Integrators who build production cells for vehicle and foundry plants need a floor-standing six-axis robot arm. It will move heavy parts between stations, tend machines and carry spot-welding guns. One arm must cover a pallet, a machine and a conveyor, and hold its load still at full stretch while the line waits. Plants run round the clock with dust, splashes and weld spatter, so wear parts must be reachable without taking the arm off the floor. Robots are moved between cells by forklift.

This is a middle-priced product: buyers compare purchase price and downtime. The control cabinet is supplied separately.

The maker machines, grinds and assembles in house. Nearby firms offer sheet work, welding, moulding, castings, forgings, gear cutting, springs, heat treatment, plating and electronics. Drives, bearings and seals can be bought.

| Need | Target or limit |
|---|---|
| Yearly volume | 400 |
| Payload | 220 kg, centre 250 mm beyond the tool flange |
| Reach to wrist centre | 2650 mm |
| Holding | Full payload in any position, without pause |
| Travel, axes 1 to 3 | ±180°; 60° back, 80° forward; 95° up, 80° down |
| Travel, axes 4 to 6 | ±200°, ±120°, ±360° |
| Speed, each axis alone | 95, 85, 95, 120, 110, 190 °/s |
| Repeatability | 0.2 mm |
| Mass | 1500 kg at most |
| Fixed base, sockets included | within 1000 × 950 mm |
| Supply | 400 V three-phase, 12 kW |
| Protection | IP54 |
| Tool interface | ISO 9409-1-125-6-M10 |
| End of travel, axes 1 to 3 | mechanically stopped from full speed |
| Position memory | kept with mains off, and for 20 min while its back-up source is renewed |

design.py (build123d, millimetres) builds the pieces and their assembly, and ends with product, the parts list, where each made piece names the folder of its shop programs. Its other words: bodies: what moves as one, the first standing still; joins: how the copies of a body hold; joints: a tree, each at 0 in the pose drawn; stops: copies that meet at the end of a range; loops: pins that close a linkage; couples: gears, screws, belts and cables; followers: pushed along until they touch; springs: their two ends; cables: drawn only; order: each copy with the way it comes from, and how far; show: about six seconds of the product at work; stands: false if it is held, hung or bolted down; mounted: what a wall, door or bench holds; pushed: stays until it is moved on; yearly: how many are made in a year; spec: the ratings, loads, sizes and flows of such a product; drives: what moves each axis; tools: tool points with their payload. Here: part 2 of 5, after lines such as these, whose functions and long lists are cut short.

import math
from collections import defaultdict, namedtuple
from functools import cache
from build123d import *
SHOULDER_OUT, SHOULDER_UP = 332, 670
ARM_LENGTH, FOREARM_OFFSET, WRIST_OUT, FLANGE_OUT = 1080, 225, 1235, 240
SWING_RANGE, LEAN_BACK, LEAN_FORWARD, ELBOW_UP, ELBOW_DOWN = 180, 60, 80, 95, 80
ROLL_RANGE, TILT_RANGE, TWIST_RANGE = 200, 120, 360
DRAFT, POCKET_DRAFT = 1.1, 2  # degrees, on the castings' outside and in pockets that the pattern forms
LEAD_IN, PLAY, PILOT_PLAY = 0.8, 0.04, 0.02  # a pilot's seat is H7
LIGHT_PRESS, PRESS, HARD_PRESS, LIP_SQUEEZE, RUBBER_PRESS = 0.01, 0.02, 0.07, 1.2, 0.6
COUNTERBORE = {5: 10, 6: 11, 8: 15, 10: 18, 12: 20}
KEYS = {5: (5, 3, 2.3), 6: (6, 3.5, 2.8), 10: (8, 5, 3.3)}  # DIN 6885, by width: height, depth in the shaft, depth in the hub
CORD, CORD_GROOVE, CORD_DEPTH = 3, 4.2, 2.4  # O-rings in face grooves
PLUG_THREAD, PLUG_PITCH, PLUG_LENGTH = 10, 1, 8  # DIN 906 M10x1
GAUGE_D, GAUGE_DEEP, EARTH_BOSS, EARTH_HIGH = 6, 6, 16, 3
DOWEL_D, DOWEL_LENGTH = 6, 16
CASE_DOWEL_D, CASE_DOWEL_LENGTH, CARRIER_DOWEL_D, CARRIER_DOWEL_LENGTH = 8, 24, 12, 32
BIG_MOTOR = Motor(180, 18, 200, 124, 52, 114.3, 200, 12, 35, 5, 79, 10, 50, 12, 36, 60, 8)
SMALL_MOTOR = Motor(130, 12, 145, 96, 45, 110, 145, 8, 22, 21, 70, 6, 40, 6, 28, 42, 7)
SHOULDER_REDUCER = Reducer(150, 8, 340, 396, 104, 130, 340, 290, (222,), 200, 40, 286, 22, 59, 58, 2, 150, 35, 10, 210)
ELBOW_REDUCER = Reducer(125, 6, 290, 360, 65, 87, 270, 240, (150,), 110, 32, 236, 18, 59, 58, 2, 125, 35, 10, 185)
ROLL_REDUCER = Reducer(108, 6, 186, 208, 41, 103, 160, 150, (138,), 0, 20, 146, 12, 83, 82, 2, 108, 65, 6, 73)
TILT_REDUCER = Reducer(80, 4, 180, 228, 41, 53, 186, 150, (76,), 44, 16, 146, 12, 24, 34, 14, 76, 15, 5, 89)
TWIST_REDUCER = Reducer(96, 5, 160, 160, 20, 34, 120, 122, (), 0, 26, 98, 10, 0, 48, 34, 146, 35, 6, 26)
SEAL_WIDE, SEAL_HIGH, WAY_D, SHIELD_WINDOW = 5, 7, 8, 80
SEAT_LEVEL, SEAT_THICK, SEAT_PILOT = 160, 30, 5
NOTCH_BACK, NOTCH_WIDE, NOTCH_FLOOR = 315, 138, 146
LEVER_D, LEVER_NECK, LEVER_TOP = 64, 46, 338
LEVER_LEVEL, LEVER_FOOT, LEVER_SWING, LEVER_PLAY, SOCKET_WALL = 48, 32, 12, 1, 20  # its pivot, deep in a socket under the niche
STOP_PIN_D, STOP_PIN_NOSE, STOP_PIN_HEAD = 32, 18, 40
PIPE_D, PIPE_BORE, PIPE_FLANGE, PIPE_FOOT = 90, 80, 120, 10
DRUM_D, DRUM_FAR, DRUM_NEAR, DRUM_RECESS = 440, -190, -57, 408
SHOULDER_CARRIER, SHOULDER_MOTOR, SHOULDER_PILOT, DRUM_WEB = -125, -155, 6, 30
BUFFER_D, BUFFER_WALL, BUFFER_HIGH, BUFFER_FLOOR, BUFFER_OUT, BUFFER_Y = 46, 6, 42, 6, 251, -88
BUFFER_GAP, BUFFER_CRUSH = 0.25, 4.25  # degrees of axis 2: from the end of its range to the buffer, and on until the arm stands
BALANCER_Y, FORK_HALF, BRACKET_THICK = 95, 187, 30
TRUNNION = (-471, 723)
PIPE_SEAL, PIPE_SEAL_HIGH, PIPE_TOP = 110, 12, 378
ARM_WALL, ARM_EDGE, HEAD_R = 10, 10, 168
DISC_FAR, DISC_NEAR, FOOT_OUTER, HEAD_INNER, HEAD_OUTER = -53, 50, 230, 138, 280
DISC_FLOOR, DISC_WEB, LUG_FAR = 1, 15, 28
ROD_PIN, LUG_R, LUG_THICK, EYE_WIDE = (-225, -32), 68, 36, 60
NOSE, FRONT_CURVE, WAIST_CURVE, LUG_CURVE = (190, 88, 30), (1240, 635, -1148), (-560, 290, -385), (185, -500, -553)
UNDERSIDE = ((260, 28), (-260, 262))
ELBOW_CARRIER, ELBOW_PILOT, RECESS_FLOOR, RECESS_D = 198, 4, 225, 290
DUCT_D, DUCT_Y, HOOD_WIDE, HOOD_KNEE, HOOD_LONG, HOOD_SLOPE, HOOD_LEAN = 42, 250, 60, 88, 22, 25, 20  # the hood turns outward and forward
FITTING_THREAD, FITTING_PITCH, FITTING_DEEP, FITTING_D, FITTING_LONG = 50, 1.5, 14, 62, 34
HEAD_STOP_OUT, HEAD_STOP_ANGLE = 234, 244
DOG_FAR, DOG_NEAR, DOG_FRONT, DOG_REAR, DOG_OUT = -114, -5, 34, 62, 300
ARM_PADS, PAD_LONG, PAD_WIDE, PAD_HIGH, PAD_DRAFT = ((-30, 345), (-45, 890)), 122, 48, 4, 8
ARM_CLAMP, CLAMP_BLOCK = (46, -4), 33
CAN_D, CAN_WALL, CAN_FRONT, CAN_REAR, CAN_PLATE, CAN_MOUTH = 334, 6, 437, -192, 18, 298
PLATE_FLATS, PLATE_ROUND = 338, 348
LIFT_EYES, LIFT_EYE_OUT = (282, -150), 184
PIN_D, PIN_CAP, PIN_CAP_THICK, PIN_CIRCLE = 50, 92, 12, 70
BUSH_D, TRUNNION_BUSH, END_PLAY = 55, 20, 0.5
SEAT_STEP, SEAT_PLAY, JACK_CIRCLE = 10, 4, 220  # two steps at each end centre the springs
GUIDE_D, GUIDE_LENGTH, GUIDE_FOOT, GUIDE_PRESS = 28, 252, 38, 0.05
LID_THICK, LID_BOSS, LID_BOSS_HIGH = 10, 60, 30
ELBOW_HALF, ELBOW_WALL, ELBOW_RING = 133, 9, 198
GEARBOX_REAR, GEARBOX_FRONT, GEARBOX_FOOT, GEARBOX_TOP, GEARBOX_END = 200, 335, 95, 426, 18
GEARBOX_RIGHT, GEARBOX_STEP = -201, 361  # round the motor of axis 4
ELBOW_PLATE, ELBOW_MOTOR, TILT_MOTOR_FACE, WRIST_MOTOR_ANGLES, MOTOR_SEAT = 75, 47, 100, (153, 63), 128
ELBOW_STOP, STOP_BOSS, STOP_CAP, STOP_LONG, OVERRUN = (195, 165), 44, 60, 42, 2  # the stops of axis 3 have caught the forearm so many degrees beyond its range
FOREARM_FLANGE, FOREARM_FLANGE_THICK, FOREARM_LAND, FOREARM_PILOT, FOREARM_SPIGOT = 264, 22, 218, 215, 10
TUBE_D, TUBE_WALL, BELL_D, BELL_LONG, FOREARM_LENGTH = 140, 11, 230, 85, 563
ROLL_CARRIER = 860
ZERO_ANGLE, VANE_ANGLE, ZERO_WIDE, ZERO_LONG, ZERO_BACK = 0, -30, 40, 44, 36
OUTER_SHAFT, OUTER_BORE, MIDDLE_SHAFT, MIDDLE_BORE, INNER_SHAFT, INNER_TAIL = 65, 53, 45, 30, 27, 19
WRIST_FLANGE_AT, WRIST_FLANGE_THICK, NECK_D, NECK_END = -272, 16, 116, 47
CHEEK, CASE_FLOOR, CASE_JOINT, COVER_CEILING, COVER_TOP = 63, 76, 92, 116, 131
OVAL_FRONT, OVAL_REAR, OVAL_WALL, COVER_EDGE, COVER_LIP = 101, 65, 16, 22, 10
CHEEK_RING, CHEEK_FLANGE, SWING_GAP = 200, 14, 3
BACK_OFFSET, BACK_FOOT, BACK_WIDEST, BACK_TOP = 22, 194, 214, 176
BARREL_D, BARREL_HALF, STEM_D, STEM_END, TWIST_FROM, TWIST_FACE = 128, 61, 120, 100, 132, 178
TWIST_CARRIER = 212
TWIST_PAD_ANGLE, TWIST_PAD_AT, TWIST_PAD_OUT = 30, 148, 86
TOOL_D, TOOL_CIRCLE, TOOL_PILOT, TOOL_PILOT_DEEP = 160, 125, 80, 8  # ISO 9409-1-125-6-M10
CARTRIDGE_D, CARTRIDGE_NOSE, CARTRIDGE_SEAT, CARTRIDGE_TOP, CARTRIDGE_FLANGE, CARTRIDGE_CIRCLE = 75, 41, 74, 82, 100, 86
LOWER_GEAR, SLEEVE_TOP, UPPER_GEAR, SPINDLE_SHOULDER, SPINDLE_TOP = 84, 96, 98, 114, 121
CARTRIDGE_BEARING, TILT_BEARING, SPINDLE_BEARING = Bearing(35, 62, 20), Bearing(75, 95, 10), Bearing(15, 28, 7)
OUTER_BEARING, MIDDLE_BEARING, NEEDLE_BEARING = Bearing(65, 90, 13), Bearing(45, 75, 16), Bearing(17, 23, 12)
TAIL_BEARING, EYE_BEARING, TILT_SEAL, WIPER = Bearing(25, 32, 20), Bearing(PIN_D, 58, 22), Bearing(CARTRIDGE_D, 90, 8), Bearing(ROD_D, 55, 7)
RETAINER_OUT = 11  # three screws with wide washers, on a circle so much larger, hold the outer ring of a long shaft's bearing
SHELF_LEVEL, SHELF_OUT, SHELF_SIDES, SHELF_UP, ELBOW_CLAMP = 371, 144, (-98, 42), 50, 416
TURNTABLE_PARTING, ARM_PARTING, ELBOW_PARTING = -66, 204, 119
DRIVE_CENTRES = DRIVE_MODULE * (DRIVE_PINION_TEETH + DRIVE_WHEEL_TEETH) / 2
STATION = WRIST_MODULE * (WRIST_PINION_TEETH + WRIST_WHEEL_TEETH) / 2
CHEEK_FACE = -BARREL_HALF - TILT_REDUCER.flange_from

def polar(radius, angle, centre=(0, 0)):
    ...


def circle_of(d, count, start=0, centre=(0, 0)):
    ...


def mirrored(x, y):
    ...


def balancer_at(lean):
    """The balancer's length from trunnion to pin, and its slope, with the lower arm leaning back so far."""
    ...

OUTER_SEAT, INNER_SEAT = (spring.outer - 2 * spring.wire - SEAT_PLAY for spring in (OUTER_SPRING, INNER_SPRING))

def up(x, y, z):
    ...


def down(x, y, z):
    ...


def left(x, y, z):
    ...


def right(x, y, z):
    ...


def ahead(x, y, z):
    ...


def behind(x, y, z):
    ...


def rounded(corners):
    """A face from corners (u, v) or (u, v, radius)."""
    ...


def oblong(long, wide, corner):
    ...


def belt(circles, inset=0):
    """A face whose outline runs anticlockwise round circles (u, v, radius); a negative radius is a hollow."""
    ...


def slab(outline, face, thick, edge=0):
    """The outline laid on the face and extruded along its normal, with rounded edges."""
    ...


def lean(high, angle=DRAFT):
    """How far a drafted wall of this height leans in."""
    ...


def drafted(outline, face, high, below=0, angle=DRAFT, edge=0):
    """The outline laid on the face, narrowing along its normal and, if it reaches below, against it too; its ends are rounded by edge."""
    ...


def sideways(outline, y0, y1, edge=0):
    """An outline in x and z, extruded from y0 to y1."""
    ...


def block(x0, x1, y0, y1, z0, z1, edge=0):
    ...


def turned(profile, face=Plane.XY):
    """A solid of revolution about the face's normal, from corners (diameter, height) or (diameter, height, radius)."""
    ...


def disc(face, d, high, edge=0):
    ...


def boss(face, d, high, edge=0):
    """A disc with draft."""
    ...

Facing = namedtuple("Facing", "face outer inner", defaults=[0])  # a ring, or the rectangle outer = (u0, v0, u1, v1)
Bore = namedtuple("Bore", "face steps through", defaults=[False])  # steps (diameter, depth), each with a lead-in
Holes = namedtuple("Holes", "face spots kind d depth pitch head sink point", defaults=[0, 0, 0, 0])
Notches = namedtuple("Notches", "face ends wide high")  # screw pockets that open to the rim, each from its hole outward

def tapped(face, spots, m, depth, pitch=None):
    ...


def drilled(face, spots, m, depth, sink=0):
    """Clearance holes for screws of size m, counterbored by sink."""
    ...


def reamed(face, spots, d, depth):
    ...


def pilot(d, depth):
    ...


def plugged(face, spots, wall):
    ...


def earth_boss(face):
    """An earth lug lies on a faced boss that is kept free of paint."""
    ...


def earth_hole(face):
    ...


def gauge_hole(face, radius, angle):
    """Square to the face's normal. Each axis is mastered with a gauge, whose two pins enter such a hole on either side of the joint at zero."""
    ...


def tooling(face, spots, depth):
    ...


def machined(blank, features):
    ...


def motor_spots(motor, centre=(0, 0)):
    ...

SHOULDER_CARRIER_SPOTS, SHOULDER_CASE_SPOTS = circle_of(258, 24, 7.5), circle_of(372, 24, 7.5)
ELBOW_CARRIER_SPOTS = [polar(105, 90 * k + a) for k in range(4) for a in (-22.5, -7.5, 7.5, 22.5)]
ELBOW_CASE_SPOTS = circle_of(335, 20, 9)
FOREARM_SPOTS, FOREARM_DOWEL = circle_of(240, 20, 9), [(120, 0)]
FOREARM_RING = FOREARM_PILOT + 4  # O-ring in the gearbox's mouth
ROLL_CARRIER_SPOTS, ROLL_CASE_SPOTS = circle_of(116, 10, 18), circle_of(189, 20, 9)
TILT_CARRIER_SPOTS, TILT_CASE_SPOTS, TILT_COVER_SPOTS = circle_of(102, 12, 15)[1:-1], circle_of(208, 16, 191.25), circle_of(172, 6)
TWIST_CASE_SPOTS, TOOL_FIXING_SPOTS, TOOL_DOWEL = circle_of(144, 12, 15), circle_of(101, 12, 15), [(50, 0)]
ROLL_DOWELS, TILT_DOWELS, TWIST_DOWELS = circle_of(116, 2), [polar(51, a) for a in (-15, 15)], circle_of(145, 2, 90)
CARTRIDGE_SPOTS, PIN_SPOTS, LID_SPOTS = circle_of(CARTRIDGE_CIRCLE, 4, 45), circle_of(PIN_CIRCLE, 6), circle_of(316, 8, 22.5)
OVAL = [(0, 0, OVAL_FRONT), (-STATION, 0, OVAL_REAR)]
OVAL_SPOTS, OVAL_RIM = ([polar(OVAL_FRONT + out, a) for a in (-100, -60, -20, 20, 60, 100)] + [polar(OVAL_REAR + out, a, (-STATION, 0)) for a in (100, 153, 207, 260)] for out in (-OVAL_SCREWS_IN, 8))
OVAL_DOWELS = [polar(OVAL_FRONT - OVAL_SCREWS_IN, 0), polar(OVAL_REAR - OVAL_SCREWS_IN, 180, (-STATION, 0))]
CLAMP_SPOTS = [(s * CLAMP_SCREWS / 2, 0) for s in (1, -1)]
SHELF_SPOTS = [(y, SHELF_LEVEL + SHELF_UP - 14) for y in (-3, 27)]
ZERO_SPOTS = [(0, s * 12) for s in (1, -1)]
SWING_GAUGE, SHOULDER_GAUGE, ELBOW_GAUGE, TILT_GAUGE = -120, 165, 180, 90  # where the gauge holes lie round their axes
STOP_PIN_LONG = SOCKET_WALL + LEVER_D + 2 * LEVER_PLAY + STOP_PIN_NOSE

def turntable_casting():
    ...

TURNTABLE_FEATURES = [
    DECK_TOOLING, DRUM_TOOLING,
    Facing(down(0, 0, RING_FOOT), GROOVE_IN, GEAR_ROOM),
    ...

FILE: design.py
def make_turntable():
    return machined(turntable_casting(), TURNTABLE_FEATURES)


# ================================================================ lower arm, from axis 2
def arm_box(inset):
    """The side outline crossed with the front outline: the arm cranks to the left as it rises."""
    side = belt([(*ROD_PIN, LUG_R), LUG_CURVE, NOSE, FRONT_CURVE, (0, ARM_LENGTH, HEAD_R), WAIST_CURVE], inset)
    front = rounded([(DISC_FAR + inset, -200), (FOOT_OUTER - inset, -200), (FOOT_OUTER - inset, 200, 900), (HEAD_OUTER - inset, 790, 900), (HEAD_OUTER - inset, 1300),
                     (HEAD_INNER + inset, 1300), (HEAD_INNER + inset, 790, 120), (12 + inset, 500, 900), (DISC_FAR + inset, 250, 120)])
    with BuildPart() as box:
        add(drafted(side, right(0, ARM_PARTING, 0), ARM_PARTING + 100, 100))
        add(slab(front, ahead(-400, 0, 0), 800), mode=Mode.INTERSECT)
        if not inset:
            rims = [e for e in box.edges() if abs((e % 0.5).Y) < 0.9 and abs((e % 0.5).X) < 0.9999 or e.geom_type != GeomType.LINE]
            fillet([e for e in rims if abs((e @ 0.5).Y - ARM_PARTING) > 1], ARM_EDGE)
    return box.part


def can_room(grow):
    """The scoop in the arm's back that takes the balancer and its lifting eye, when the arm has leant back and crushed its buffer."""
    lean, d = LEAN_BACK + BUFFER_GAP + BUFFER_CRUSH, PLATE_ROUND + 6 + 2 * grow
    place = Rot(0, lean, 0) * Pos(TRUNNION[0] - SHOULDER_OUT, BALANCER_Y, TRUNNION[1] - SHOULDER_UP) * Rot(0, balancer_at(lean)[1], 0)
    with BuildPart() as room:
        add(turned([(0, CAN_REAR - 30 - grow), (d - 12, CAN_REAR - 30 - grow), (d - 12, CAN_FRONT - 80), (d, CAN_FRONT - 30), (d, CAN_FRONT + 16 + grow, 24), (d - 170, CAN_FRONT + 80 + grow), (0, CAN_FRONT + 80 + grow)], ahead(0, 0, 0)))
        add(sideways(belt([(LIFT_EYES[0], LIFT_EYE_OUT - 4, 30), (LIFT_EYES[0], LIFT_EYE_OUT - 54, 55)], -grow), -15 - grow, 15 + grow, 5))
    return place * room.part


def under_arm(rise, y1):
    (x0, z0), (x1, z1) = UNDERSIDE
    return sideways(rounded([(x0, z0 + rise), (x1, z1 + rise), (-400, z1 + rise), (-400, -250), (x0, -250)]), -120, y1)


def pad_face(x, z):
    """On the arm's outer face, which slopes between its foot and its head."""
    slope = math.atan2(HEAD_OUTER - FOOT_OUTER, 590) * (z < 790)
    return Plane((x, min(FOOT_OUTER + (z - 200) * (HEAD_OUTER - FOOT_OUTER) / 590, HEAD_OUTER), z), (1, 0, 0), (0, math.cos(slope), -math.sin(slope)))


def elbow_axis(y, side):
    return side(0, y, ARM_LENGTH)


def beyond(radius, angle, way):
    """The angle of a stop's face that a capped boss meets, when it has run on past this angle."""
    return angle + way * (OVERRUN + math.degrees(math.asin(STOP_CAP / 2 / radius)))


ARM_EARTH = earth_hole(Plane((-40, DISC_NEAR + EARTH_HIGH, -40), (0, 0, 1), (0, 1, 0)))
HEAD_STOP_FACE = right(polar(HEAD_STOP_OUT, HEAD_STOP_ANGLE)[0], HEAD_INNER, ARM_LENGTH + polar(HEAD_STOP_OUT, HEAD_STOP_ANGLE)[1])
HOOD_WAY = Vector(0, *polar(1, 90 - HOOD_SLOPE)).rotate(Axis.Y, HOOD_LEAN)
HOOD_FACE = Plane(Vector(0, DUCT_Y, ARM_LENGTH - HOOD_KNEE) + HOOD_WAY * HOOD_LONG, Vector(1, 0, 0).rotate(Axis.Y, HOOD_LEAN), HOOD_WAY)


@cache
def lower_arm_casting():
    eye_far, eye_near, head = BALANCER_Y - EYE_WIDE / 2 - 2, BALANCER_Y + EYE_WIDE / 2 + 2, (0, ARM_LENGTH)
    with BuildPart() as hollow:
        add(arm_box(ARM_WALL))
        add([under_arm(ARM_WALL + 3, 300), can_room(ARM_WALL), disc(elbow_axis(100, left), 2 * HEAD_R - 6, 200), disc(left(0, -100, 0), DRUM_D - 8, DISC_NEAR + 100), disc(HEAD_STOP_FACE.offset(-22), STOP_CAP + 10, 30)], mode=Mode.SUBTRACT)
    with BuildPart() as blend:  # between the disc and the arm's underside
        add(slab(rounded([(-3, -3), (42, -3), (42, -0.5), (-0.5, -0.5, 40), (-0.5, 42), (-3, 42)]), Plane((UNDERSIDE[0][0], DISC_NEAR, UNDERSIDE[0][1]), (0, 1, 0), UNDER_SLOPE), -500))
        add(disc(left(0, 0, 0), DRUM_D - 22, 200), mode=Mode.INTERSECT)
    with BuildPart() as arm:
        add(arm_box(0))
        add([under_arm(0, FOOT_OUTER - LUG_THICK), can_room(0)], mode=Mode.SUBTRACT)
        add(sideways(rounded([(-142, 30, 14), (-20, 52, 30), (90, 82, 4), (-142, 187, 14)]), FOOT_OUTER - LUG_THICK - 1, FOOT_OUTER - LUG_THICK / 2), mode=Mode.SUBTRACT)  # leaves the lug a rim
        hub = turned([(0, 0), (DRUM_D + 2, 0, 8), (DRUM_D + 2 - 2 * lean(DISC_NEAR - DISC_FAR), DISC_NEAR - DISC_FAR, 3), (0, DISC_NEAR - DISC_FAR)], right(0, DISC_NEAR, 0))
        lugs = [sideways(belt([(*ROD_PIN, LUG_R - 12), (-140, -72, 14), (-130, 16, 14)]), LUG_FAR, eye_far, 5), boss(right(ROD_PIN[0], FOOT_OUTER - 20, ROD_PIN[1]), 2 * LUG_R - 36, FOOT_OUTER - 20 - eye_near, 4)]
        tie = block(ROD_PIN[0] + 63, ROD_PIN[0] + 79, DISC_NEAR - 5, FOOT_OUTER - 20, ROD_PIN[1] - 16, ROD_PIN[1] + 44, 5)  # between the two lugs
        dog = [polar(DRUM_D / 2 + 7, DOG_FRONT), polar(DOG_OUT - 22, DOG_FRONT), polar(DOG_OUT, DOG_FRONT + 8), polar(DOG_OUT - 26, DOG_REAR), polar(DRUM_D / 2 + 7, DOG_REAR), polar(DRUM_D / 2 + 9, (DOG_FRONT + DOG_REAR) / 2)]
        out = math.hypot(*ELBOW_STOP)
        angle = beyond(out, math.degrees(math.atan2(ELBOW_STOP[1], ELBOW_STOP[0])) - ELBOW_DOWN, -1)
        striker = rounded([(100, 840), (*polar(out + 20, angle - 4, head), 6), (*polar(out + 20, angle, head), 6), polar(out - 35, angle, head), (110, 912)])
        add([hub, blend.part, earth_boss(ARM_EARTH.face), *lugs, tie,
             sideways(rounded(dog), DOG_FAR, DOG_NEAR, 3),  # meets the buffers on the drum
             drafted(striker, right(0, ARM_PARTING, 0), ARM_PARTING - HEAD_INNER - 1, 6, edge=3),  # meets the cap on the elbow housing
             disc(HEAD_STOP_FACE.offset(-2), STOP_BOSS, STOP_LONG + 2, 3)])  # its cap meets the striker on the elbow housing
        # Room round both reducers, for the grease behind the lower one, and for the run-out of the pin's drill
        room, depth = SHOULDER_REDUCER.back - 16, DISC_NEAR - DISC_WEB - DISC_FLOOR
        rooms = [turned([(0, -depth), (room - 4, -depth, 6), (room, 0), (DRUM_RECESS, 0, 4), (DRUM_RECESS + 6, DISC_FLOOR - DISC_FAR + 1), (0, DISC_FLOOR - DISC_FAR + 1)], right(0, DISC_FLOOR, 0)),
                 turned([(0, 0), (ELBOW_REDUCER.front + 12, 0, 4), (ELBOW_REDUCER.front + 16, 60), (0, 60)], elbow_axis(ELBOW_CARRIER - ELBOW_PILOT, right)),
                 turned([(0, 0), (PIN_D + 8, 0), (PIN_D + 6, 18, 8), (0, 18)], right(ROD_PIN[0], LUG_FAR, ROD_PIN[1]))]
        add([hollow.part, *rooms, turned([(0, 0), (RECESS_D - 10, 0, 10), (RECESS_D, 60), (0, 60)], elbow_axis(RECESS_FLOOR, left))], mode=Mode.SUBTRACT)
        hood = [block(3 - HOOD_WIDE / 2, HOOD_WIDE / 2 - 3, RECESS_FLOOR - 10, HEAD_OUTER - 2, ARM_LENGTH - RECESS_D / 2 - 12, ARM_LENGTH - HOOD_KNEE, 7),
                turned([(0, -HOOD_LONG - 10), (HOOD_WIDE - 8, -HOOD_LONG - 10), (HOOD_WIDE, -FITTING_DEEP), (HOOD_WIDE, 0), (0, 0)], HOOD_FACE)]
        pads = [drafted(oblong(PAD_LONG, PAD_WIDE, 5), pad_face(*spot).offset(-5), PAD_HIGH + 5, angle=PAD_DRAFT) for spot in ARM_PADS]
        add([*hood, *pads, *[boss(right(ARM_CLAMP[0] + u, DISC_NEAR - 2, ARM_CLAMP[1]), 20, DISC_WEB + 3) for u, _ in CLAMP_SPOTS]])  # the two bosses keep the clamp's threads out of the grease
        duct = [disc(up(0, DUCT_Y, ARM_LENGTH - HEAD_R - 25), DUCT_D, HEAD_R - HOOD_KNEE + 25),
                turned([(0, -HOOD_LONG - DUCT_D / 2), (DUCT_D + 2, -HOOD_LONG - DUCT_D / 2, DUCT_D / 2 - 1), (DUCT_D + 2, 1), (0, 1)], HOOD_FACE)]
        add([*duct, slab(rounded([(*c, 25) for c in mirrored(60, 48)]), up(ARM_CLAMP[0] - 20, 122, 70), 125)], mode=Mode.SUBTRACT)  # the harness goes in through the underside
    return arm.part


ELBOW_CARRIER_HOLES = drilled(elbow_axis(RECESS_FLOOR, left).rotated((0, 45, 0)), ELBOW_CARRIER_SPOTS, 12, RECESS_FLOOR - ELBOW_CARRIER + 1, 13)
ROD_PIN_FACE = left(ROD_PIN[0], FOOT_OUTER, ROD_PIN[1])
ARM_CLAMP_FACE = left(ARM_CLAMP[0], DISC_NEAR, ARM_CLAMP[1])
DOG_FACE = right(polar(DOG_OUT - 48, 48)[0], DOG_FAR, polar(DOG_OUT - 48, 48)[1])
HEAD_TOOLING = tooling(right(0, HEAD_INNER, 0), [(ARM_PADS[1][0] + u, ARM_PADS[1][1]) for u in (-20, 20)], ARM_WALL + 1)  # in line with the pad's threads
DISC_PLUGS = plugged(left(0, DISC_NEAR, 0), [(-30, 120), (122, 35)], DISC_WEB)
HEAD_PLUG = plugged(elbow_axis(RECESS_FLOOR, left), [(0, -ELBOW_REDUCER.ways / 2)], RECESS_FLOOR - ELBOW_CARRIER)  # reducer 3 is filled here, and drains beside its motor
UNDER_SLOPE = Vector(UNDERSIDE[0][0] - UNDERSIDE[1][0], 0, UNDERSIDE[0][1] - UNDERSIDE[1][1]).normalized()
PAD_HOLES = [tapped(pad_face(*spot).offset(PAD_HIGH), [(-20, 0), (20, 0)], 8, ARM_WALL + PAD_HIGH + 1) for spot in ARM_PADS]
FITTING_HOLE = tapped(HOOD_FACE, [(0, 0)], FITTING_THREAD, FITTING_DEEP + 3, FITTING_PITCH)
ARM_GAUGES = [gauge_hole(right(0, DISC_FAR + 14, 0), DRUM_D / 2, SHOULDER_GAUGE), gauge_hole(elbow_axis(HEAD_INNER + 18, right), HEAD_R, ELBOW_GAUGE)]
LOWER_ARM_FEATURES = [
    HEAD_TOOLING,
    Bore(right(0, DISC_FLOOR, 0), [(SHOULDER_REDUCER.flange + 2, SHOULDER_CARRIER + SHOULDER_REDUCER.flange_to - DISC_FLOOR), pilot(SHOULDER_REDUCER.back, SHOULDER_CARRIER + SHOULDER_REDUCER.length + 2 - DISC_FLOOR)]),
    tapped(right(0, SHOULDER_CARRIER + SHOULDER_REDUCER.flange_to, 0), SHOULDER_CASE_SPOTS, 12, 25),
    Bore(elbow_axis(ELBOW_CARRIER - ELBOW_PILOT, right), [pilot(ELBOW_REDUCER.carrier, ELBOW_PILOT)]),
    ELBOW_CARRIER_HOLES,
    Bore(ROD_PIN_FACE, [(PIN_CAP + 2, PIN_CAP_THICK + 4), (PIN_D, FOOT_OUTER - LUG_FAR + 1)]),
    tapped(ROD_PIN_FACE.offset(-PIN_CAP_THICK - 4), PIN_SPOTS, 8, 20),
    tapped(ARM_CLAMP_FACE, CLAMP_SPOTS, 6, 14), Facing(DOG_FACE, (-60, -62, 66, 62)), Facing(ARM_EARTH.face, EARTH_BOSS),
    DISC_PLUGS, HEAD_PLUG, ARM_EARTH, FITTING_HOLE, *PAD_HOLES, *ARM_GAUGES,
]


def make_lower_arm():
    return machined(lower_arm_casting(), LOWER_ARM_FEATURES)


# ================================================================ elbow housing, from axis 3
WRIST_MOTOR_SPOTS = [polar(DRIVE_CENTRES, angle, (0, FOREARM_OFFSET)) for angle in WRIST_MOTOR_ANGLES]  # axis 4, axis 6


def gearbox_top(y):
    """The top falls away from the parting with the draft."""
    return GEARBOX_TOP - lean(ELBOW_PARTING - y)


def gearbox_outline(inset):
    r, step = 14, -62
    return belt([(ELBOW_HALF - r, GEARBOX_FOOT + r, r), (ELBOW_HALF - r, GEARBOX_TOP - r, r), (-8, gearbox_top(-8) - r, r), (step, GEARBOX_STEP + 25, -24), (GEARBOX_RIGHT + r, GEARBOX_STEP + 1 - lean(step - GEARBOX_RIGHT) - r, r),
                 (GEARBOX_RIGHT + r, 240, r), (-ELBOW_HALF - 32, 192, -30), (r - ELBOW_HALF, GEARBOX_FOOT + r, r)], inset)


ELBOW_EARTH = earth_hole(Plane((GEARBOX_REAR + 2 - EARTH_HIGH, -105, 165), (0, -0.6, 0.8), (-1, 0, 0)))
ELBOW_STOP_FACE = left(ELBOW_STOP[0], ELBOW_HALF, ELBOW_STOP[1])


@cache
def elbow_housing_casting():
    front, rear = GEARBOX_FRONT - 3, GEARBOX_REAR + 2
    side = [(0, 0, ELBOW_RING), (front - 22, GEARBOX_FOOT + 11, 20), (front - 22, 262, 20), (rear, 262, 20)]
    with BuildPart() as wedge:
        add(drafted(belt(side), right(0, ELBOW_PARTING, 0), ELBOW_PARTING + ELBOW_HALF - 2, ELBOW_HALF - 1 - ELBOW_PARTING, edge=6))
        add(slab(rounded([(-ELBOW_HALF - 5, 48), (-ELBOW_HALF - 5, -300), (ELBOW_PLATE, -300), (ELBOW_PLATE, -170), (-34, -134, 130)]), ahead(-300, 0, 0), 700), mode=Mode.SUBTRACT)
        # Only the sloping front wall reaches across to the right; behind it stands the motor of axis 3
        add(sideways(rounded([(-300, -300), (60, -300), (112, -143), (front - 18, GEARBOX_FOOT + 16), (front - 18, 400), (-300, 400)]), -200, ELBOW_PLATE), mode=Mode.SUBTRACT)
        add(sideways(rounded([(-300, 0), (112, -143), (front - 18, GEARBOX_FOOT + 16), (front - 18, 400), (-300, 400)]), 0, ELBOW_HALF - 20) - boss(right(0, ELBOW_PARTING, 0), 2 * ELBOW_RING - 3, 200), mode=Mode.SUBTRACT)
    with BuildPart() as room:  # the front wall is thick where screws go into it
        add(slab(gearbox_outline(ELBOW_WALL), ahead(GEARBOX_REAR + GEARBOX_END, 0, 0), front - 14 - GEARBOX_REAR - GEARBOX_END, 2.5))
        add([disc(ahead(GEARBOX_FRONT - 28, 0, FOREARM_OFFSET), FOREARM_FLANGE + 2, 20), block(GEARBOX_FRONT - 28, front, -18, 42, SHELF_LEVEL + 22, GEARBOX_TOP)], mode=Mode.SUBTRACT)
    with BuildPart() as housing:
        hub = [boss(left(0, ELBOW_HALF - 4, 0), 2 * ELBOW_RING - 14, 4), boss(right(0, ELBOW_PLATE + 2, 0), ELBOW_REDUCER.back + 25, ELBOW_PLATE - ELBOW_MOTOR - 5, 8), boss(right(0, ELBOW_PLATE, 0), 236, ELBOW_PLATE - ELBOW_MOTOR)]
        add([slab(gearbox_outline(0), ahead(rear, 0, 0), front - rear, 6), wedge.part, *hub, disc(ahead(front - 2, 0, FOREARM_OFFSET), FOREARM_FLANGE - 2, 5)])
        seat = rounded([(*c, 12) for c in mirrored(MOTOR_SEAT / 2, MOTOR_SEAT / 2)])
        seats = [slab(seat, ahead(GEARBOX_REAR, *spot), 9) for spot in WRIST_MOTOR_SPOTS] + [slab(seat, ahead(TILT_MOTOR_FACE, 0, FOREARM_OFFSET), 20)]
        angle = beyond(HEAD_STOP_OUT, HEAD_STOP_ANGLE - ELBOW_UP, -1)
        striker = [polar(ELBOW_RING - 10, angle - 22), (*polar(HEAD_STOP_OUT + 20, angle - 6), 5), (*polar(HEAD_STOP_OUT + 20, angle), 5), polar(ELBOW_RING - 10, angle)]
        add([*seats, disc(ahead(TILT_MOTOR_FACE + 1, 0, FOREARM_OFFSET), SMALL_MOTOR.pilot + 12, rear + 3 - TILT_MOTOR_FACE),
             boss(ELBOW_STOP_FACE.offset(-4), STOP_BOSS + 1.6, STOP_LONG + 4, 3), earth_boss(ELBOW_EARTH.face),
             drafted(rounded(striker), right(0, ELBOW_PARTING, 0), ELBOW_PARTING - HEAD_INNER + STOP_LONG, ELBOW_HALF - 2 - ELBOW_PARTING, edge=3),  # meets the cap on the lower arm
             drafted(oblong(50, 114, 4), right(270, GEARBOX_RIGHT + 5, 293), 15, edge=2)])  # pad for the conduit's last clamp
        way = block(-160, TILT_MOTOR_FACE, 20, ELBOW_PLATE + 6, ELBOW_REDUCER.back / 2 + 8, 215)  # the cutter's, to the seat of the motor of axis 5
        add([room.part, way, disc(ahead(TILT_MOTOR_FACE - 5, 0, FOREARM_OFFSET), SMALL_MOTOR.pilot - 8, GEARBOX_REAR + GEARBOX_END + 10 - TILT_MOTOR_FACE)], mode=Mode.SUBTRACT)
    return housing.part


ELBOW_MOTOR_FACE, GEARBOX_FACE = right(0, ELBOW_MOTOR, 0), ahead(GEARBOX_FRONT, 0, FOREARM_OFFSET)
WRIST_MOTOR_FACES = [behind(GEARBOX_REAR, *spot) for spot in WRIST_MOTOR_SPOTS] + [behind(TILT_MOTOR_FACE, 0, FOREARM_OFFSET)]  # axis 4, axis 6, axis 5
LAST_CLAMP_FACE = Plane((270, GEARBOX_RIGHT - 10, 293), (0, 0, 1), (0, -1, 0))
SHELF_HOLES = tapped(ahead(GEARBOX_FRONT - 3, 0, 0), SHELF_SPOTS, 8, 16)
ELBOW_PLUGS = [plugged(up(262, 20, gearbox_top(20)), [(0, 0)], ELBOW_WALL), plugged(behind(GEARBOX_REAR + 2, -95, 122), [(0, 0)], GEARBOX_END - 2), plugged(ELBOW_MOTOR_FACE, [(0, -105)], 24)]
ELBOW_GAUGE_HOLE = gauge_hole(right(0, ELBOW_HALF - 14, 0), ELBOW_RING, ELBOW_GAUGE)
SIDE_TOOLING = tooling(left(0, ELBOW_HALF - 1, 0), [(95, -205), (215, -40), (165, -135)], 62)
FRONT_TOOLING = [tooling(ahead(x, 0, 0), [(y, z)], 75) for x, y, z in ((255, 45, -20), (325, -100, 65), (232, ELBOW_HALF + 14, ELBOW_STOP[1]))]

ELBOW_HOUSING_FEATURES = [
    SIDE_TOOLING, *FRONT_TOOLING,
    Bore(left(0, ELBOW_HALF, 0), [(ELBOW_REDUCER.flange + 1, ELBOW_HALF - ELBOW_CARRIER + ELBOW_REDUCER.flange_to), pilot(ELBOW_REDUCER.back, ELBOW_HALF - ELBOW_CARRIER + ELBOW_REDUCER.length + 2)]),
    tapped(left(0, ELBOW_CARRIER - ELBOW_REDUCER.flange_to, 0), ELBOW_CASE_SPOTS, 10, 22),
    Facing(ELBOW_MOTOR_FACE, 236), Bore(ELBOW_MOTOR_FACE, [pilot(BIG_MOTOR.pilot, 28)], True), tapped(ELBOW_MOTOR_FACE, motor_spots(BIG_MOTOR), 12, 15),
    Facing(GEARBOX_FACE, FOREARM_FLANGE - 2, FOREARM_PILOT - 8), Bore(GEARBOX_FACE, [(FOREARM_RING + CORD_GROOVE, CORD_DEPTH), pilot(FOREARM_PILOT, 29)], True),
    tapped(GEARBOX_FACE, FOREARM_SPOTS, 10, 21), reamed(GEARBOX_FACE, FOREARM_DOWEL, DOWEL_D, DOWEL_LENGTH / 2),
    *[f for face in WRIST_MOTOR_FACES for f in (Facing(face, (-61, -61, 61, 61)), Bore(face, [pilot(SMALL_MOTOR.pilot, GEARBOX_END + 1)], face is not WRIST_MOTOR_FACES[2]), tapped(face, motor_spots(SMALL_MOTOR), 8, 10))],
    tapped(LAST_CLAMP_FACE, CLAMP_SPOTS, 6, 12), SHELF_HOLES, Facing(ELBOW_EARTH.face, EARTH_BOSS), ELBOW_EARTH, ELBOW_GAUGE_HOLE, *ELBOW_PLUGS,
]


def make_elbow_housing():
    return machined(elbow_housing_casting(), ELBOW_HOUSING_FEATURES)


# ================================================================ forearm, along z from its rear face
def zero_face(out, along):
    """A flat on the side of axis 4, at the angle of its zero mark."""
    return Plane((*polar(out, ZERO_ANGLE), along), (0, 0, 1), (*polar(1, ZERO_ANGLE), 0))


@cache
def forearm_casting():
    bell, bore, spigot, web = FOREARM_LENGTH - BELL_LONG, TUBE_D - 2 * TUBE_WALL, FOREARM_PILOT - PLAY, ROLL_CARRIER - GEARBOX_FRONT - 26
    outside = [(spigot - 2 * LEAD_IN, -FOREARM_SPIGOT), (spigot, LEAD_IN - FOREARM_SPIGOT), (spigot, 0), (FOREARM_FLANGE, 0), (FOREARM_FLANGE, FOREARM_FLANGE_THICK, 3), (FOREARM_LAND, FOREARM_FLANGE_THICK),
               (FOREARM_LAND, FOREARM_FLANGE_THICK + 3), (211, FOREARM_FLANGE_THICK + 6, 6), (204, 52, 40), (TUBE_D, 112, 90), (TUBE_D, bell - 26, 24), (BELL_D, bell, 14), (BELL_D, FOREARM_LENGTH)]
    inside = [(0, FOREARM_LENGTH), (0, web), (BELL_D - 40, web, 5), (BELL_D - 46, bell + 8, 8), (bore, bell - 14, 40), (bore, 108, 90), (182, 48, 30), (186, 10, 8), (0, 10), (0, -FOREARM_SPIGOT)]
    with BuildPart() as forearm:
        add(turned(outside + [(60, z) if d == 0 else (d, z, *r) for d, z, *r in inside]))
        add([drafted(oblong(68, BELL_LONG - 6, 6), left(0, BELL_D / 2 - 9, FOREARM_LENGTH - BELL_LONG / 2 - 1), 22, edge=5), boss(left(0, TUBE_D / 2 - 6, bell - 72), 40, 26, 4)])  # pads for the user's dress
        add(slab(rounded([(*c, 4) for c in mirrored(ZERO_LONG / 2 + 2, ZERO_WIDE / 2 + 2)]), zero_face(BELL_D / 2 - 9, FOREARM_LENGTH - ZERO_BACK), 11))
    return forearm.part


ROLL_SUNK, ROLL_SEAT = GEARBOX_FRONT + FOREARM_LENGTH - ROLL_CARRIER, up(0, 0, ROLL_CARRIER - GEARBOX_FRONT)
FOREARM_HOLES = drilled(up(0, 0, FOREARM_FLANGE_THICK), FOREARM_SPOTS, 10, FOREARM_FLANGE_THICK + 1)
ZERO_BLOCK_FACE = zero_face(BELL_D / 2 + 2, FOREARM_LENGTH - ZERO_BACK)
OUTER_RETAINERS = tapped(down(0, 0, -FOREARM_SPIGOT), circle_of(OUTER_BEARING.outer + RETAINER_OUT, 3), 5, 11)
FOREARM_FEATURES = [
    Facing(down(0, 0, -FOREARM_SPIGOT), FOREARM_PILOT, 58), Facing(FOREARM_HOLES.face, FOREARM_FLANGE, FOREARM_LAND),
    Bore(down(0, 0, -FOREARM_SPIGOT), [(OUTER_BEARING.outer - LIGHT_PRESS, OUTER_BEARING.wide), (OUTER_BEARING.outer - 8, FOREARM_SPIGOT + 11)], True),
    Bore(up(0, 0, FOREARM_LENGTH), [(ROLL_REDUCER.front + 6, ROLL_SUNK - 4), pilot(ROLL_REDUCER.carrier, ROLL_SUNK), (OUTER_SHAFT + 13, ROLL_SUNK + 27)], True),
    FOREARM_HOLES, OUTER_RETAINERS, reamed(down(0, 0, 0), FOREARM_DOWEL, DOWEL_D, DOWEL_LENGTH / 2 + 1),
    tapped(ROLL_SEAT, ROLL_CARRIER_SPOTS, 10, 28), reamed(ROLL_SEAT, ROLL_DOWELS, CARRIER_DOWEL_D, CARRIER_DOWEL_LENGTH / 2),
    gauge_hole(up(0, 0, FOREARM_LENGTH - GAUGE_D), BELL_D / 2, ZERO_ANGLE),
    tapped(ZERO_BLOCK_FACE, ZERO_SPOTS, 5, 14), tapped(left(0, BELL_D / 2 + 13, FOREARM_LENGTH - 55), [(-18, 0), (18, 0)], 8, 12), tapped(left(0, TUBE_D / 2 + 20, FOREARM_LENGTH - BELL_LONG - 72), [(0, 0)], 10, 16),
]


def make_forearm():
    return machined(forearm_casting(), FOREARM_FEATURES)


# ================================================================ wrist body and its cover, from the wrist centre
# The mitres' room is filled on top; through its drain a bar backs the cross spindle while gear and bearing are pressed on
WRIST_WAYS = [Holes(face, [(0, 0)], "drill", PLUG_THREAD - PLUG_PITCH, deep) for face, deep in ((up(-STATION - 14, 0, NECK_END + 7), 19), (right(-STATION, -94, 0), 56))]
WRIST_PLUGS = [plugged(way.face, way.spots, PLUG_LENGTH + 3) for way in WRIST_WAYS]


def wrist_back():
    """The crescent behind the barrel that joins both cheeks and the neck."""
    gap = BARREL_D + 2 * SWING_GAP
    with BuildPart() as back:
        add(turned([(0, CHEEK_FACE + 4), (BACK_FOOT - 10, CHEEK_FACE + 4), (BACK_WIDEST, -CHEEK - 6, 40), (BACK_TOP, 10, 200), (BACK_TOP, CHEEK + 13), (0, CHEEK + 13)], left(-BACK_OFFSET, 0, 0)))
        add(sideways(rounded([(0, 0), polar(400, TILT_RANGE), polar(400, -TILT_RANGE)]), CHEEK_FACE, CASE_JOINT), mode=Mode.INTERSECT)
        add(turned([(0, CHEEK_FACE), (TILT_REDUCER.front + 3, CHEEK_FACE), (TILT_REDUCER.front + 3, 5 - CHEEK, 3), (gap, -40, 20), (gap, CHEEK + 2), (0, CHEEK + 2)], left(0, 0, 0)), mode=Mode.SUBTRACT)
    return back.part


def hand_room(tilt):
    """What the tilt housing's stem needs at this angle."""
    stem, head = STEM_D + 2 * SWING_GAP, TOOL_D + 2 * SWING_GAP
    return Rot(0, tilt, 0) * turned([(0, -10), (stem - 4, -10), (stem - 1, STEM_END - 4, 20), (head, TWIST_FROM - 2), (head, TWIST_FACE), (0, TWIST_FACE)], ahead(0, 0, 0))


@cache
def wrist_body_casting():
    flange, room = WRIST_FLANGE_AT + WRIST_FLANGE_THICK, CARTRIDGE_D - 6
    with BuildPart() as body:
        add(turned([(0, WRIST_FLANGE_AT), (ROLL_REDUCER.flange, WRIST_FLANGE_AT), (ROLL_REDUCER.flange, flange, 2), (168, flange, 4), (NECK_D + 4, flange + 20, 26), (NECK_D, -STATION - 62, 60),
                    (2 * NECK_END + 2, -STATION, 30), (40, -STATION + NECK_END - 8), (0, -STATION + NECK_END - 8)], ahead(0, 0, 0)))
        add(turned([(0, -46), (2 * NECK_END, -46, 28), (2 * NECK_END, 36, 60), (2 * OVAL_REAR - 26, CHEEK + 4), (0, CHEEK + 4)], left(-STATION, 0, 0)))
        add([wrist_back(), *[boss(way.face.offset(6 - way.depth), 19 + 2 * lean(way.depth), way.depth - 6, 1.5) for way in WRIST_WAYS]])
        add([hand_room(side * TILT_RANGE) for side in (1, -1)], mode=Mode.SUBTRACT)
        with BuildPart() as case:
            add(sideways(belt(OVAL), CHEEK, CASE_JOINT))
            fillet(case.edges().group_by(Axis.Y)[0], 12)
        add(turned([(0, 0), (CHEEK_RING, 0, 5), (CHEEK_RING, -CHEEK - CHEEK_FACE - CHEEK_FLANGE, 4), (TILT_REDUCER.flange, -CHEEK - CHEEK_FACE - CHEEK_FLANGE, 3), (TILT_REDUCER.flange, -CHEEK - CHEEK_FACE), (0, -CHEEK - CHEEK_FACE)], right(0, -CHEEK, 0)))
        mitres = [turned([(0, -39), (78, -39, 22), (78, 39), (room, 43), (0, 43)], left(-STATION, 0, 0)),
                  turned([(0, -STATION - 43), (room, -STATION - 43), (75.5, -STATION - 35), (75.5, -STATION - 10, 8), (0, -STATION - 10)], ahead(0, 0, 0))]  # room for them
        add([sideways(belt(OVAL, OVAL_WALL), CASE_FLOOR, CASE_JOINT + 10), *mitres], mode=Mode.SUBTRACT)
    return body.part


WRIST_HOLES = drilled(ahead(WRIST_FLANGE_AT + WRIST_FLANGE_THICK, 0, 0), ROLL_CASE_SPOTS, 8, WRIST_FLANGE_THICK + 1)
JOINT_FACE = left(0, CASE_JOINT, 0)
# With axis 4 at zero, and so axis 5 parallel to axis 3, the hole in the flange lies in line with the forearm's and with the zero block's groove
WRIST_GAUGES = [gauge_hole(ahead(WRIST_FLANGE_AT + WRIST_FLANGE_THICK / 2, 0, 0), ROLL_REDUCER.flange / 2, ZERO_ANGLE), gauge_hole(right(0, CHEEK_FACE + 6, 0), TILT_REDUCER.flange / 2, TILT_GAUGE)]
CARTRIDGE_FACES = {"neck": behind(-STATION - CARTRIDGE_SEAT, 0, 0), "cross": left(-STATION, CARTRIDGE_SEAT, 0), "hub": left(0, CARTRIDGE_SEAT, 0), "twist": ahead(CARTRIDGE_SEAT, 0, 0)}
WRIST_BODY_FEATURES = [
    *WRIST_WAYS, *WRIST_PLUGS, *WRIST_GAUGES,
    Facing(behind(WRIST_FLANGE_AT, 0, 0), ROLL_REDUCER.flange, ROLL_REDUCER.back - 8),
    Bore(behind(WRIST_FLANGE_AT, 0, 0), [pilot(ROLL_REDUCER.back, 6), (CARTRIDGE_FLANGE + 1, -WRIST_FLANGE_AT - STATION - CARTRIDGE_SEAT), (CARTRIDGE_D, -WRIST_FLANGE_AT - STATION - 36)], True),
    WRIST_HOLES,
    Facing(JOINT_FACE, (-STATION - OVAL_REAR, -OVAL_FRONT, OVAL_FRONT, OVAL_FRONT)), tapped(JOINT_FACE, OVAL_SPOTS, 5, 12), reamed(JOINT_FACE, OVAL_DOWELS, DOWEL_D, DOWEL_LENGTH / 2),
    Bore(left(-STATION, CASE_JOINT, 0), [(CARTRIDGE_FLANGE + 5, CASE_JOINT - CARTRIDGE_SEAT), (CARTRIDGE_D, CASE_JOINT - 36)], True),
    Bore(left(0, CASE_FLOOR, 0), [(CARTRIDGE_FLANGE + 1, CASE_FLOOR - CARTRIDGE_SEAT), (CARTRIDGE_D, CASE_FLOOR - CHEEK + 1)], True),
    *[tapped(CARTRIDGE_FACES[name], CARTRIDGE_SPOTS, 5, 12) for name in ("neck", "cross", "hub")],
    Facing(right(0, CHEEK_FACE, 0), TILT_REDUCER.flange, TILT_REDUCER.front - 8), Bore(right(0, CHEEK_FACE, 0), [pilot(TILT_REDUCER.front, -CHEEK_FACE - CHEEK + 1)], True),
    tapped(right(0, CHEEK_FACE, 0), TILT_CASE_SPOTS, 8, CHEEK_FLANGE + 3),
]


def make_wrist_body():
    return machined(wrist_body_casting(), WRIST_BODY_FEATURES)


@cache
def wrist_cover_casting():
    with BuildPart() as cover:
        add(drafted(belt(OVAL), left(0, CASE_JOINT, 0), COVER_TOP - CASE_JOINT, edge=COVER_EDGE))
        add(drafted(belt(OVAL, OVAL_WALL), left(0, CASE_JOINT, 0), COVER_CEILING + 7 - CASE_JOINT, angle=POCKET_DRAFT, edge=6), mode=Mode.SUBTRACT)
        add([boss(right(x, COVER_TOP - 3, 0), 46, COVER_TOP - 3 - SPINDLE_SHOULDER - 1) for x in (0, -STATION)])  # for the spindles' bearings
    return cover.part


COVER_HOLES = drilled(left(0, CASE_JOINT + COVER_LIP, 0), OVAL_SPOTS, 5, COVER_LIP + 1)
COVER_POCKETS = Notches(COVER_HOLES.face, list(zip(OVAL_SPOTS, OVAL_RIM)), COUNTERBORE[5], COVER_TOP - CASE_JOINT - COVER_LIP)
COVER_PLUG = plugged(left(-STATION / 2, COVER_TOP, 0), [(0, 0)], COVER_TOP - COVER_CEILING - 7)
WRIST_COVER_FEATURES = [
    Facing(right(0, CASE_JOINT, 0), (-STATION - OVAL_REAR, -OVAL_FRONT, OVAL_FRONT, OVAL_FRONT)), reamed(right(0, CASE_JOINT, 0), OVAL_DOWELS, DOWEL_D, DOWEL_LENGTH / 2 + 1), COVER_POCKETS, COVER_HOLES, COVER_PLUG,
    *[Bore(right(x, SPINDLE_SHOULDER + 1, 0), [(SPINDLE_BEARING.outer - LIGHT_PRESS, SPINDLE_BEARING.wide - 1), (SPINDLE_BEARING.outer - 5, SPINDLE_BEARING.wide + 1)]) for x in (0, -STATION)],
]


def make_wrist_cover():
    return machined(wrist_cover_casting(), WRIST_COVER_FEATURES)


# ================================================================ tilt housing, from the wrist centre
TWIST_FLANGE, TWIST_HOLE, TWIST_SEAT, TWIST_SEAT_DEEP = 14, 7, 10.6, 1  # each screw's head lies on a seat that is faced through its hole, ISO 273 coarse
TWIST_HOLES = drilled(behind(TWIST_FACE - TWIST_FLANGE, 0, 0), TWIST_CASE_SPOTS, 6, TWIST_FLANGE + 1)._replace(d=TWIST_HOLE, head=TWIST_SEAT, sink=TWIST_SEAT_DEEP)
TWIST_GAUGE = gauge_hole(ahead(TWIST_PAD_AT, 0, 0), TWIST_PAD_OUT, TWIST_PAD_ANGLE)


@cache
def tilt_housing_casting():
    with BuildPart() as housing:
        add(turned([(0, -BARREL_HALF), (BARREL_D, -BARREL_HALF, 3), (BARREL_D, BARREL_HALF, 3), (0, BARREL_HALF)], left(0, 0, 0)))
        add(turned([(0, 0), (STEM_D - 4, 0), (STEM_D, STEM_END, 20), (TOOL_D, TWIST_FROM, 14), (TOOL_D, TWIST_FACE), (0, TWIST_FACE)], ahead(0, 0, 0)))
        add([TWIST_HOLES.face.location * Rot(0, 0, a) * slab(belt([(72, 0, 6.5), (90, 0, 8)]), Plane.XY, 70) for a in range(15, 360, 30)], mode=Mode.SUBTRACT)  # flutes for the screws
        add(slab(rounded([(*c, 4) for c in mirrored(14, 10)]), TWIST_GAUGE.face, -12))
        add(turned([(0, -39), (78, -39, 8), (78, BARREL_HALF + 5), (0, BARREL_HALF + 5)], left(0, 0, 0)), mode=Mode.SUBTRACT)  # room for the mitres
        add(turned([(0, 0), (76, 0), (76, 39), (CARTRIDGE_D - 6, 42), (0, 42)], ahead(0, 0, 0)), mode=Mode.SUBTRACT)
    return housing.part


TILT_SPIGOT = 60
TILT_PLUGS = [plugged(side(0, 0, s * BARREL_D / 2), [(0, 0)], BARREL_D / 2 - 38) for side, s in ((up, 1), (down, -1))]  # into the mitres' room, which is open to reducer 5
TILT_GAUGES = [gauge_hole(right(0, 14 - BARREL_HALF, 0), BARREL_D / 2, TILT_GAUGE), TWIST_GAUGE]
TILT_HOUSING_FEATURES = [
    *TILT_PLUGS, *TILT_GAUGES,
    Facing(left(0, BARREL_HALF, 0), BARREL_D - 4, 76), Bore(left(0, BARREL_HALF, 0), [(TILT_BEARING.outer - LIGHT_PRESS, TILT_BEARING.wide), (TILT_SEAL.outer, TILT_BEARING.wide + TILT_SEAL.wide + 0.5)]),
    Facing(right(0, -BARREL_HALF, 0), BARREL_D - 4), Bore(right(0, -BARREL_HALF, 0), [pilot(TILT_SPIGOT, 5), (TILT_REDUCER.ways + WAY_D, BARREL_HALF - 38)], True), tapped(right(0, -BARREL_HALF, 0), TILT_CARRIER_SPOTS, 10, 21),
    reamed(right(0, -BARREL_HALF, 0), TILT_DOWELS, CARRIER_DOWEL_D, CARRIER_DOWEL_LENGTH / 2 + 1), reamed(ahead(TWIST_FACE, 0, 0), TWIST_DOWELS, CASE_DOWEL_D, CASE_DOWEL_LENGTH / 2),
    Facing(ahead(TWIST_FACE, 0, 0), TOOL_D, TWIST_REDUCER.back - 8),
    Bore(ahead(TWIST_FACE, 0, 0), [pilot(TWIST_REDUCER.back, TWIST_FACE - TWIST_CARRIER + TWIST_REDUCER.length + 2), (CARTRIDGE_FLANGE + 1, TWIST_FACE - CARTRIDGE_SEAT), (CARTRIDGE_D, TWIST_FACE - 38)], True),
    tapped(CARTRIDGE_FACES["twist"], CARTRIDGE_SPOTS, 5, 12), TWIST_HOLES,
]


def make_tilt_housing():
    return machined(tilt_housing_casting(), TILT_HOUSING_FEATURES)


# ================================================================ balancer can and lid, from the trunnions, x toward the rod
@cache
def balancer_can_casting():
    seat, inner = CAN_FRONT - CAN_PLATE, CAN_D - 2 * CAN_WALL
    with BuildPart() as can:
        with BuildSketch(ahead(seat, 0, 0)) as plate:
            Circle(PLATE_ROUND / 2)
            Rectangle(PLATE_FLATS, PLATE_FLATS, mode=Mode.INTERSECT)
            fillet(plate.vertices(), 30)
        extrude(amount=CAN_PLATE)
        fillet(can.edges().group_by(Axis.X)[-1], 5)
        add(disc(ahead(CAN_REAR, 0, 0), CAN_D, seat + 2 - CAN_REAR))
        add([boss(side(0, s * 140, 0), 97, FORK_HALF - 142) for side, s in ((left, 1), (right, -1))])
        add([drafted(belt([(x, LIFT_EYE_OUT, 20), (x - 22, CAN_D / 2 - 8, 6), (x + 22, CAN_D / 2 - 8, 6)]), right(0, 0, 0), 8, 8) for x in LIFT_EYES])
        add(turned([(0, CAN_REAR - 5), (CAN_MOUTH - 4, CAN_REAR - 5), (CAN_MOUTH - 4, CAN_REAR + 28), (inner, CAN_REAR + 48), (inner, seat, 8), (0, seat)], ahead(0, 0, 0)), mode=Mode.SUBTRACT)
        add(turned([(0, seat - 14), (BUSH_D + 20, seat - 14, 3), (BUSH_D + 22, seat + 1, 3), (INNER_SEAT - 18, seat + 1, 3), (INNER_SEAT - 16, seat - 2 * SEAT_STEP, 3), (INNER_SEAT, seat - 2 * SEAT_STEP, 3),
                    (INNER_SEAT, seat - SEAT_STEP), (OUTER_SEAT, seat - SEAT_STEP, 3), (OUTER_SEAT, seat + 2), (0, seat + 2)], ahead(0, 0, 0)))  # centres both springs
    return can.part


CAN_TRUNNIONS = [left(0, FORK_HALF - 2, 0), right(0, 2 - FORK_HALF, 0)]
CAN_VENTS = Holes(ahead(CAN_FRONT, 0, 0), circle_of(116, 3, 270), "drill", 6, CAN_PLATE + 1)
BALANCER_CAN_FEATURES = [
    CAN_VENTS,
    Facing(behind(CAN_REAR, 0, 0), CAN_D, CAN_MOUTH - 8), Bore(behind(CAN_REAR, 0, 0), [(CAN_MOUTH, 8)]), tapped(behind(CAN_REAR, 0, 0), LID_SPOTS, 8, 18),
    Bore(ahead(CAN_FRONT, 0, 0), [(BUSH_D + 16, 2), (BUSH_D, CAN_PLATE + 15)], True),
    *[Bore(face, [(BUSH_D, TRUNNION_BUSH + END_PLAY)]) for face in CAN_TRUNNIONS],
    Holes(right(0, -8, LIFT_EYE_OUT), [(x, 0) for x in LIFT_EYES], "drill", 16, 17),
]


def make_balancer_can():
    return machined(balancer_can_casting(), BALANCER_CAN_FEATURES)


@cache
def balancer_lid_casting():
    with BuildPart() as lid:
        add(turned([(0, LID_BOSS_HIGH), (LID_BOSS - 4, LID_BOSS_HIGH), (LID_BOSS, 6, 8), (110, 6, 8), (150, 0, 20), (CAN_MOUTH - 22, 0, 4), (CAN_MOUTH - 18, 7), (CAN_MOUTH - 0.1, 7), (CAN_MOUTH - 0.1, 0), (CAN_D, 0), (CAN_D - 2 * lean(LID_THICK), -LID_THICK, 3),
                    (130, -LID_THICK, 6), (120, -LID_THICK - 6, 3), (0, -LID_THICK - 6)]))
        add([boss(up(u, v, -1), 30, 7, 2) for u, v in LID_JACKS.spots])
    return lid.part


LID_HOLES = drilled(down(0, 0, -LID_THICK), LID_SPOTS, 8, LID_THICK + 1)
# These two vent the can. For service, screws in them push the piston on, until the pins are free of the springs' pull
LID_JACKS = tapped(down(0, 0, -LID_THICK), circle_of(JACK_CIRCLE, 2, 90), 12, LID_THICK + 7)
GUIDE_SEAT, GUIDE_SCREW = up(0, 0, LID_BOSS_HIGH), drilled(down(0, 0, -LID_THICK - 6), [(0, 0)], 8, LID_THICK + 7 + LID_BOSS_HIGH - GUIDE_FOOT)
BALANCER_LID_FEATURES = [Facing(GUIDE_SEAT, LID_BOSS - 4), Bore(GUIDE_SEAT, [(GUIDE_D, GUIDE_FOOT)]), GUIDE_SCREW, LID_HOLES, LID_JACKS]


def make_balancer_lid():
    return machined(balancer_lid_casting(), BALANCER_LID_FEATURES)


# ================================================================ turned pieces: corners (diameter, height), anticlockwise
def broken(profile, size=0.5):
    """The profile with a chamfer on each outside corner."""
    out = []
    for before, (d, z), after in zip(profile[-1:] + profile, profile, profile[1:] + profile[:1]):
        back, on = (Vector((p[0] - d) / 2, p[1] - z) for p in (before, after))
        if d and on.cross(back).Z > 0 and abs(on.dot(back)) < 1e-6 and min(back.length, on.length) > 2.5 * size:
            out += [(d + 2 * size * v.X, z + size * v.Y) for v in (back.normalized(), on.normalized())]
        else:
            out.append((d, z))
    return out


def stepped(outside, inside=((0, None),), start=0):
    """A profile from its outside and inside steps (diameter, up to this height)."""
    def side(steps):
        ends = [outside[-1][1] if z is None else z for _, z in steps]
        return [corner for (d, _), z0, z1 in zip(steps, [start] + ends, ends) for corner in ((d, z0), (d, z1))]
    return broken(side(outside) + side(inside)[::-1])


Keyseat = namedtuple("Keyseat", "d wide middle long depth")  # on the +x side


def keyseat(d, wide, middle, long):
    return Keyseat(d, wide, middle, long, KEYS[wide][1])


def keyed_shaft(profile, keyseats, inside=None):
    with BuildPart() as shaft:
        add(turned(profile))
        for seat in keyseats:
            with BuildSketch(Plane((seat.d / 2 - seat.depth, 0, seat.middle), (0, 0, 1), (1, 0, 0))):
                SlotOverall(seat.long, seat.wide)
            extrude(amount=seat.d, mode=Mode.SUBTRACT)
        if inside:
            add(keyway(*inside), mode=Mode.SUBTRACT)
    return shaft.part


def keyway(bore, wide, z0, z1):
    return block(0, bore / 2 + KEYS[wide][2], -wide / 2, wide / 2, z0, z1)


CABLE_PIPE = stepped([(PIPE_FLANGE + HARD_PRESS, PIPE_FOOT), (PIPE_D, PIPE_TOP - SEAT_LEVEL + PIPE_FOOT)], [(PIPE_BORE, None)])


def make_cable_pipe():
    return turned(CABLE_PIPE)


STOP_PIN = stepped([(STOP_PIN_D - PLAY, -SOCKET_WALL), (STOP_PIN_D + 2 * PRESS, 0), (STOP_PIN_HEAD, 5)], start=-STOP_PIN_LONG)
STOP_PIN_THREAD = tapped(up(0, 0, 5), [(0, 0)], 12, 22)  # for a puller
CAP_LEVEL = LEVER_TOP - LEVER_LEVEL - STOP_LONG
STOP_LEVER = broken([(0, -LEVER_FOOT), (LEVER_D, -LEVER_FOOT), (LEVER_D, NOTCH_FLOOR - LEVER_LEVEL + 12), (LEVER_NECK, CAP_LEVEL), (STOP_BOSS, CAP_LEVEL + 2),
                     (STOP_BOSS, CAP_LEVEL + STOP_LONG), (0, CAP_LEVEL + STOP_LONG)], 2)
LEVER_HOLE = Holes(ahead(LEVER_D / 2, 0, 0), [(0, 0)], "drill", STOP_PIN_D + 0.5, LEVER_D + 1)
BUFFER, BUFFER_SCREW = stepped([(BUFFER_D, BUFFER_HIGH)], [(0, BUFFER_FLOOR), (BUFFER_D - 2 * BUFFER_WALL, None)]), drilled(down(0, 0, 0), [(0, 0)], 8, BUFFER_FLOOR + 1)


def make_stop_pin():
    return machined(turned(STOP_PIN), [STOP_PIN_THREAD])


def make_stop_lever():
    """The turntable's dog tips it against its socket, 1.5 degrees past each end of the range. It springs back from the drive's peak, 5.9 kN m at the socket's mouth.
    In a crash it bends there at 14.6 kN m, takes the arm's 4.8 kJ in 19 degrees, with 100 kN on the dog, and is then replaced."""
    return machined(turned(STOP_LEVER), [LEVER_HOLE])


def make_buffer():
    """A cup that springs back from the 60 kN of the drive's peak. In a crash it folds at 180 kN, takes the arm's 2.9 kJ and the work of its weight in 18.5 mm, and is then replaced."""
    return machined(turned(BUFFER), [BUFFER_SCREW])


TOOL_THICK = FLANGE_OUT - TWIST_CARRIER
TOOL_FLANGE = stepped([(TOOL_D - 16, 2), (TOOL_D, TOOL_THICK)], [(TWIST_REDUCER.carrier, 0), (32, TOOL_THICK - TOOL_PILOT_DEEP), (TOOL_PILOT, None)], -4)
TOOL_FIXING_HOLES = drilled(up(0, 0, TOOL_THICK), TOOL_FIXING_SPOTS, 8, TOOL_THICK + 1, 10)
TOOL_FLANGE_FEATURES = [TOOL_FIXING_HOLES, tapped(up(0, 0, TOOL_THICK), circle_of(TOOL_CIRCLE, 6, 30), 10, 16), reamed(up(0, 0, TOOL_THICK), [(TOOL_CIRCLE / 2, 0)], 10, 12),
                        reamed(down(0, 0, 0), TOOL_DOWEL, DOWEL_D, DOWEL_LENGTH / 2 + 1), gauge_hole(up(0, 0, TOOL_THICK / 2), TOOL_D / 2, TWIST_PAD_ANGLE)]


def make_tool_flange():
    return machined(turned(TOOL_FLANGE), TOOL_FLANGE_FEATURES)


REDUCER_COVER = stepped([(TILT_REDUCER.core + 0.9, 0), (TILT_REDUCER.back, 6)], start=-2)
REDUCER_COVER_HOLES = drilled(up(0, 0, 6), TILT_COVER_SPOTS, 5, 7)
REDUCER_COVER_PLUG = plugged(up(0, 0, 6), [(0, 0)], 8)


def make_reducer_cover():
    return machined(turned(REDUCER_COVER), [REDUCER_COVER_HOLES, REDUCER_COVER_PLUG])
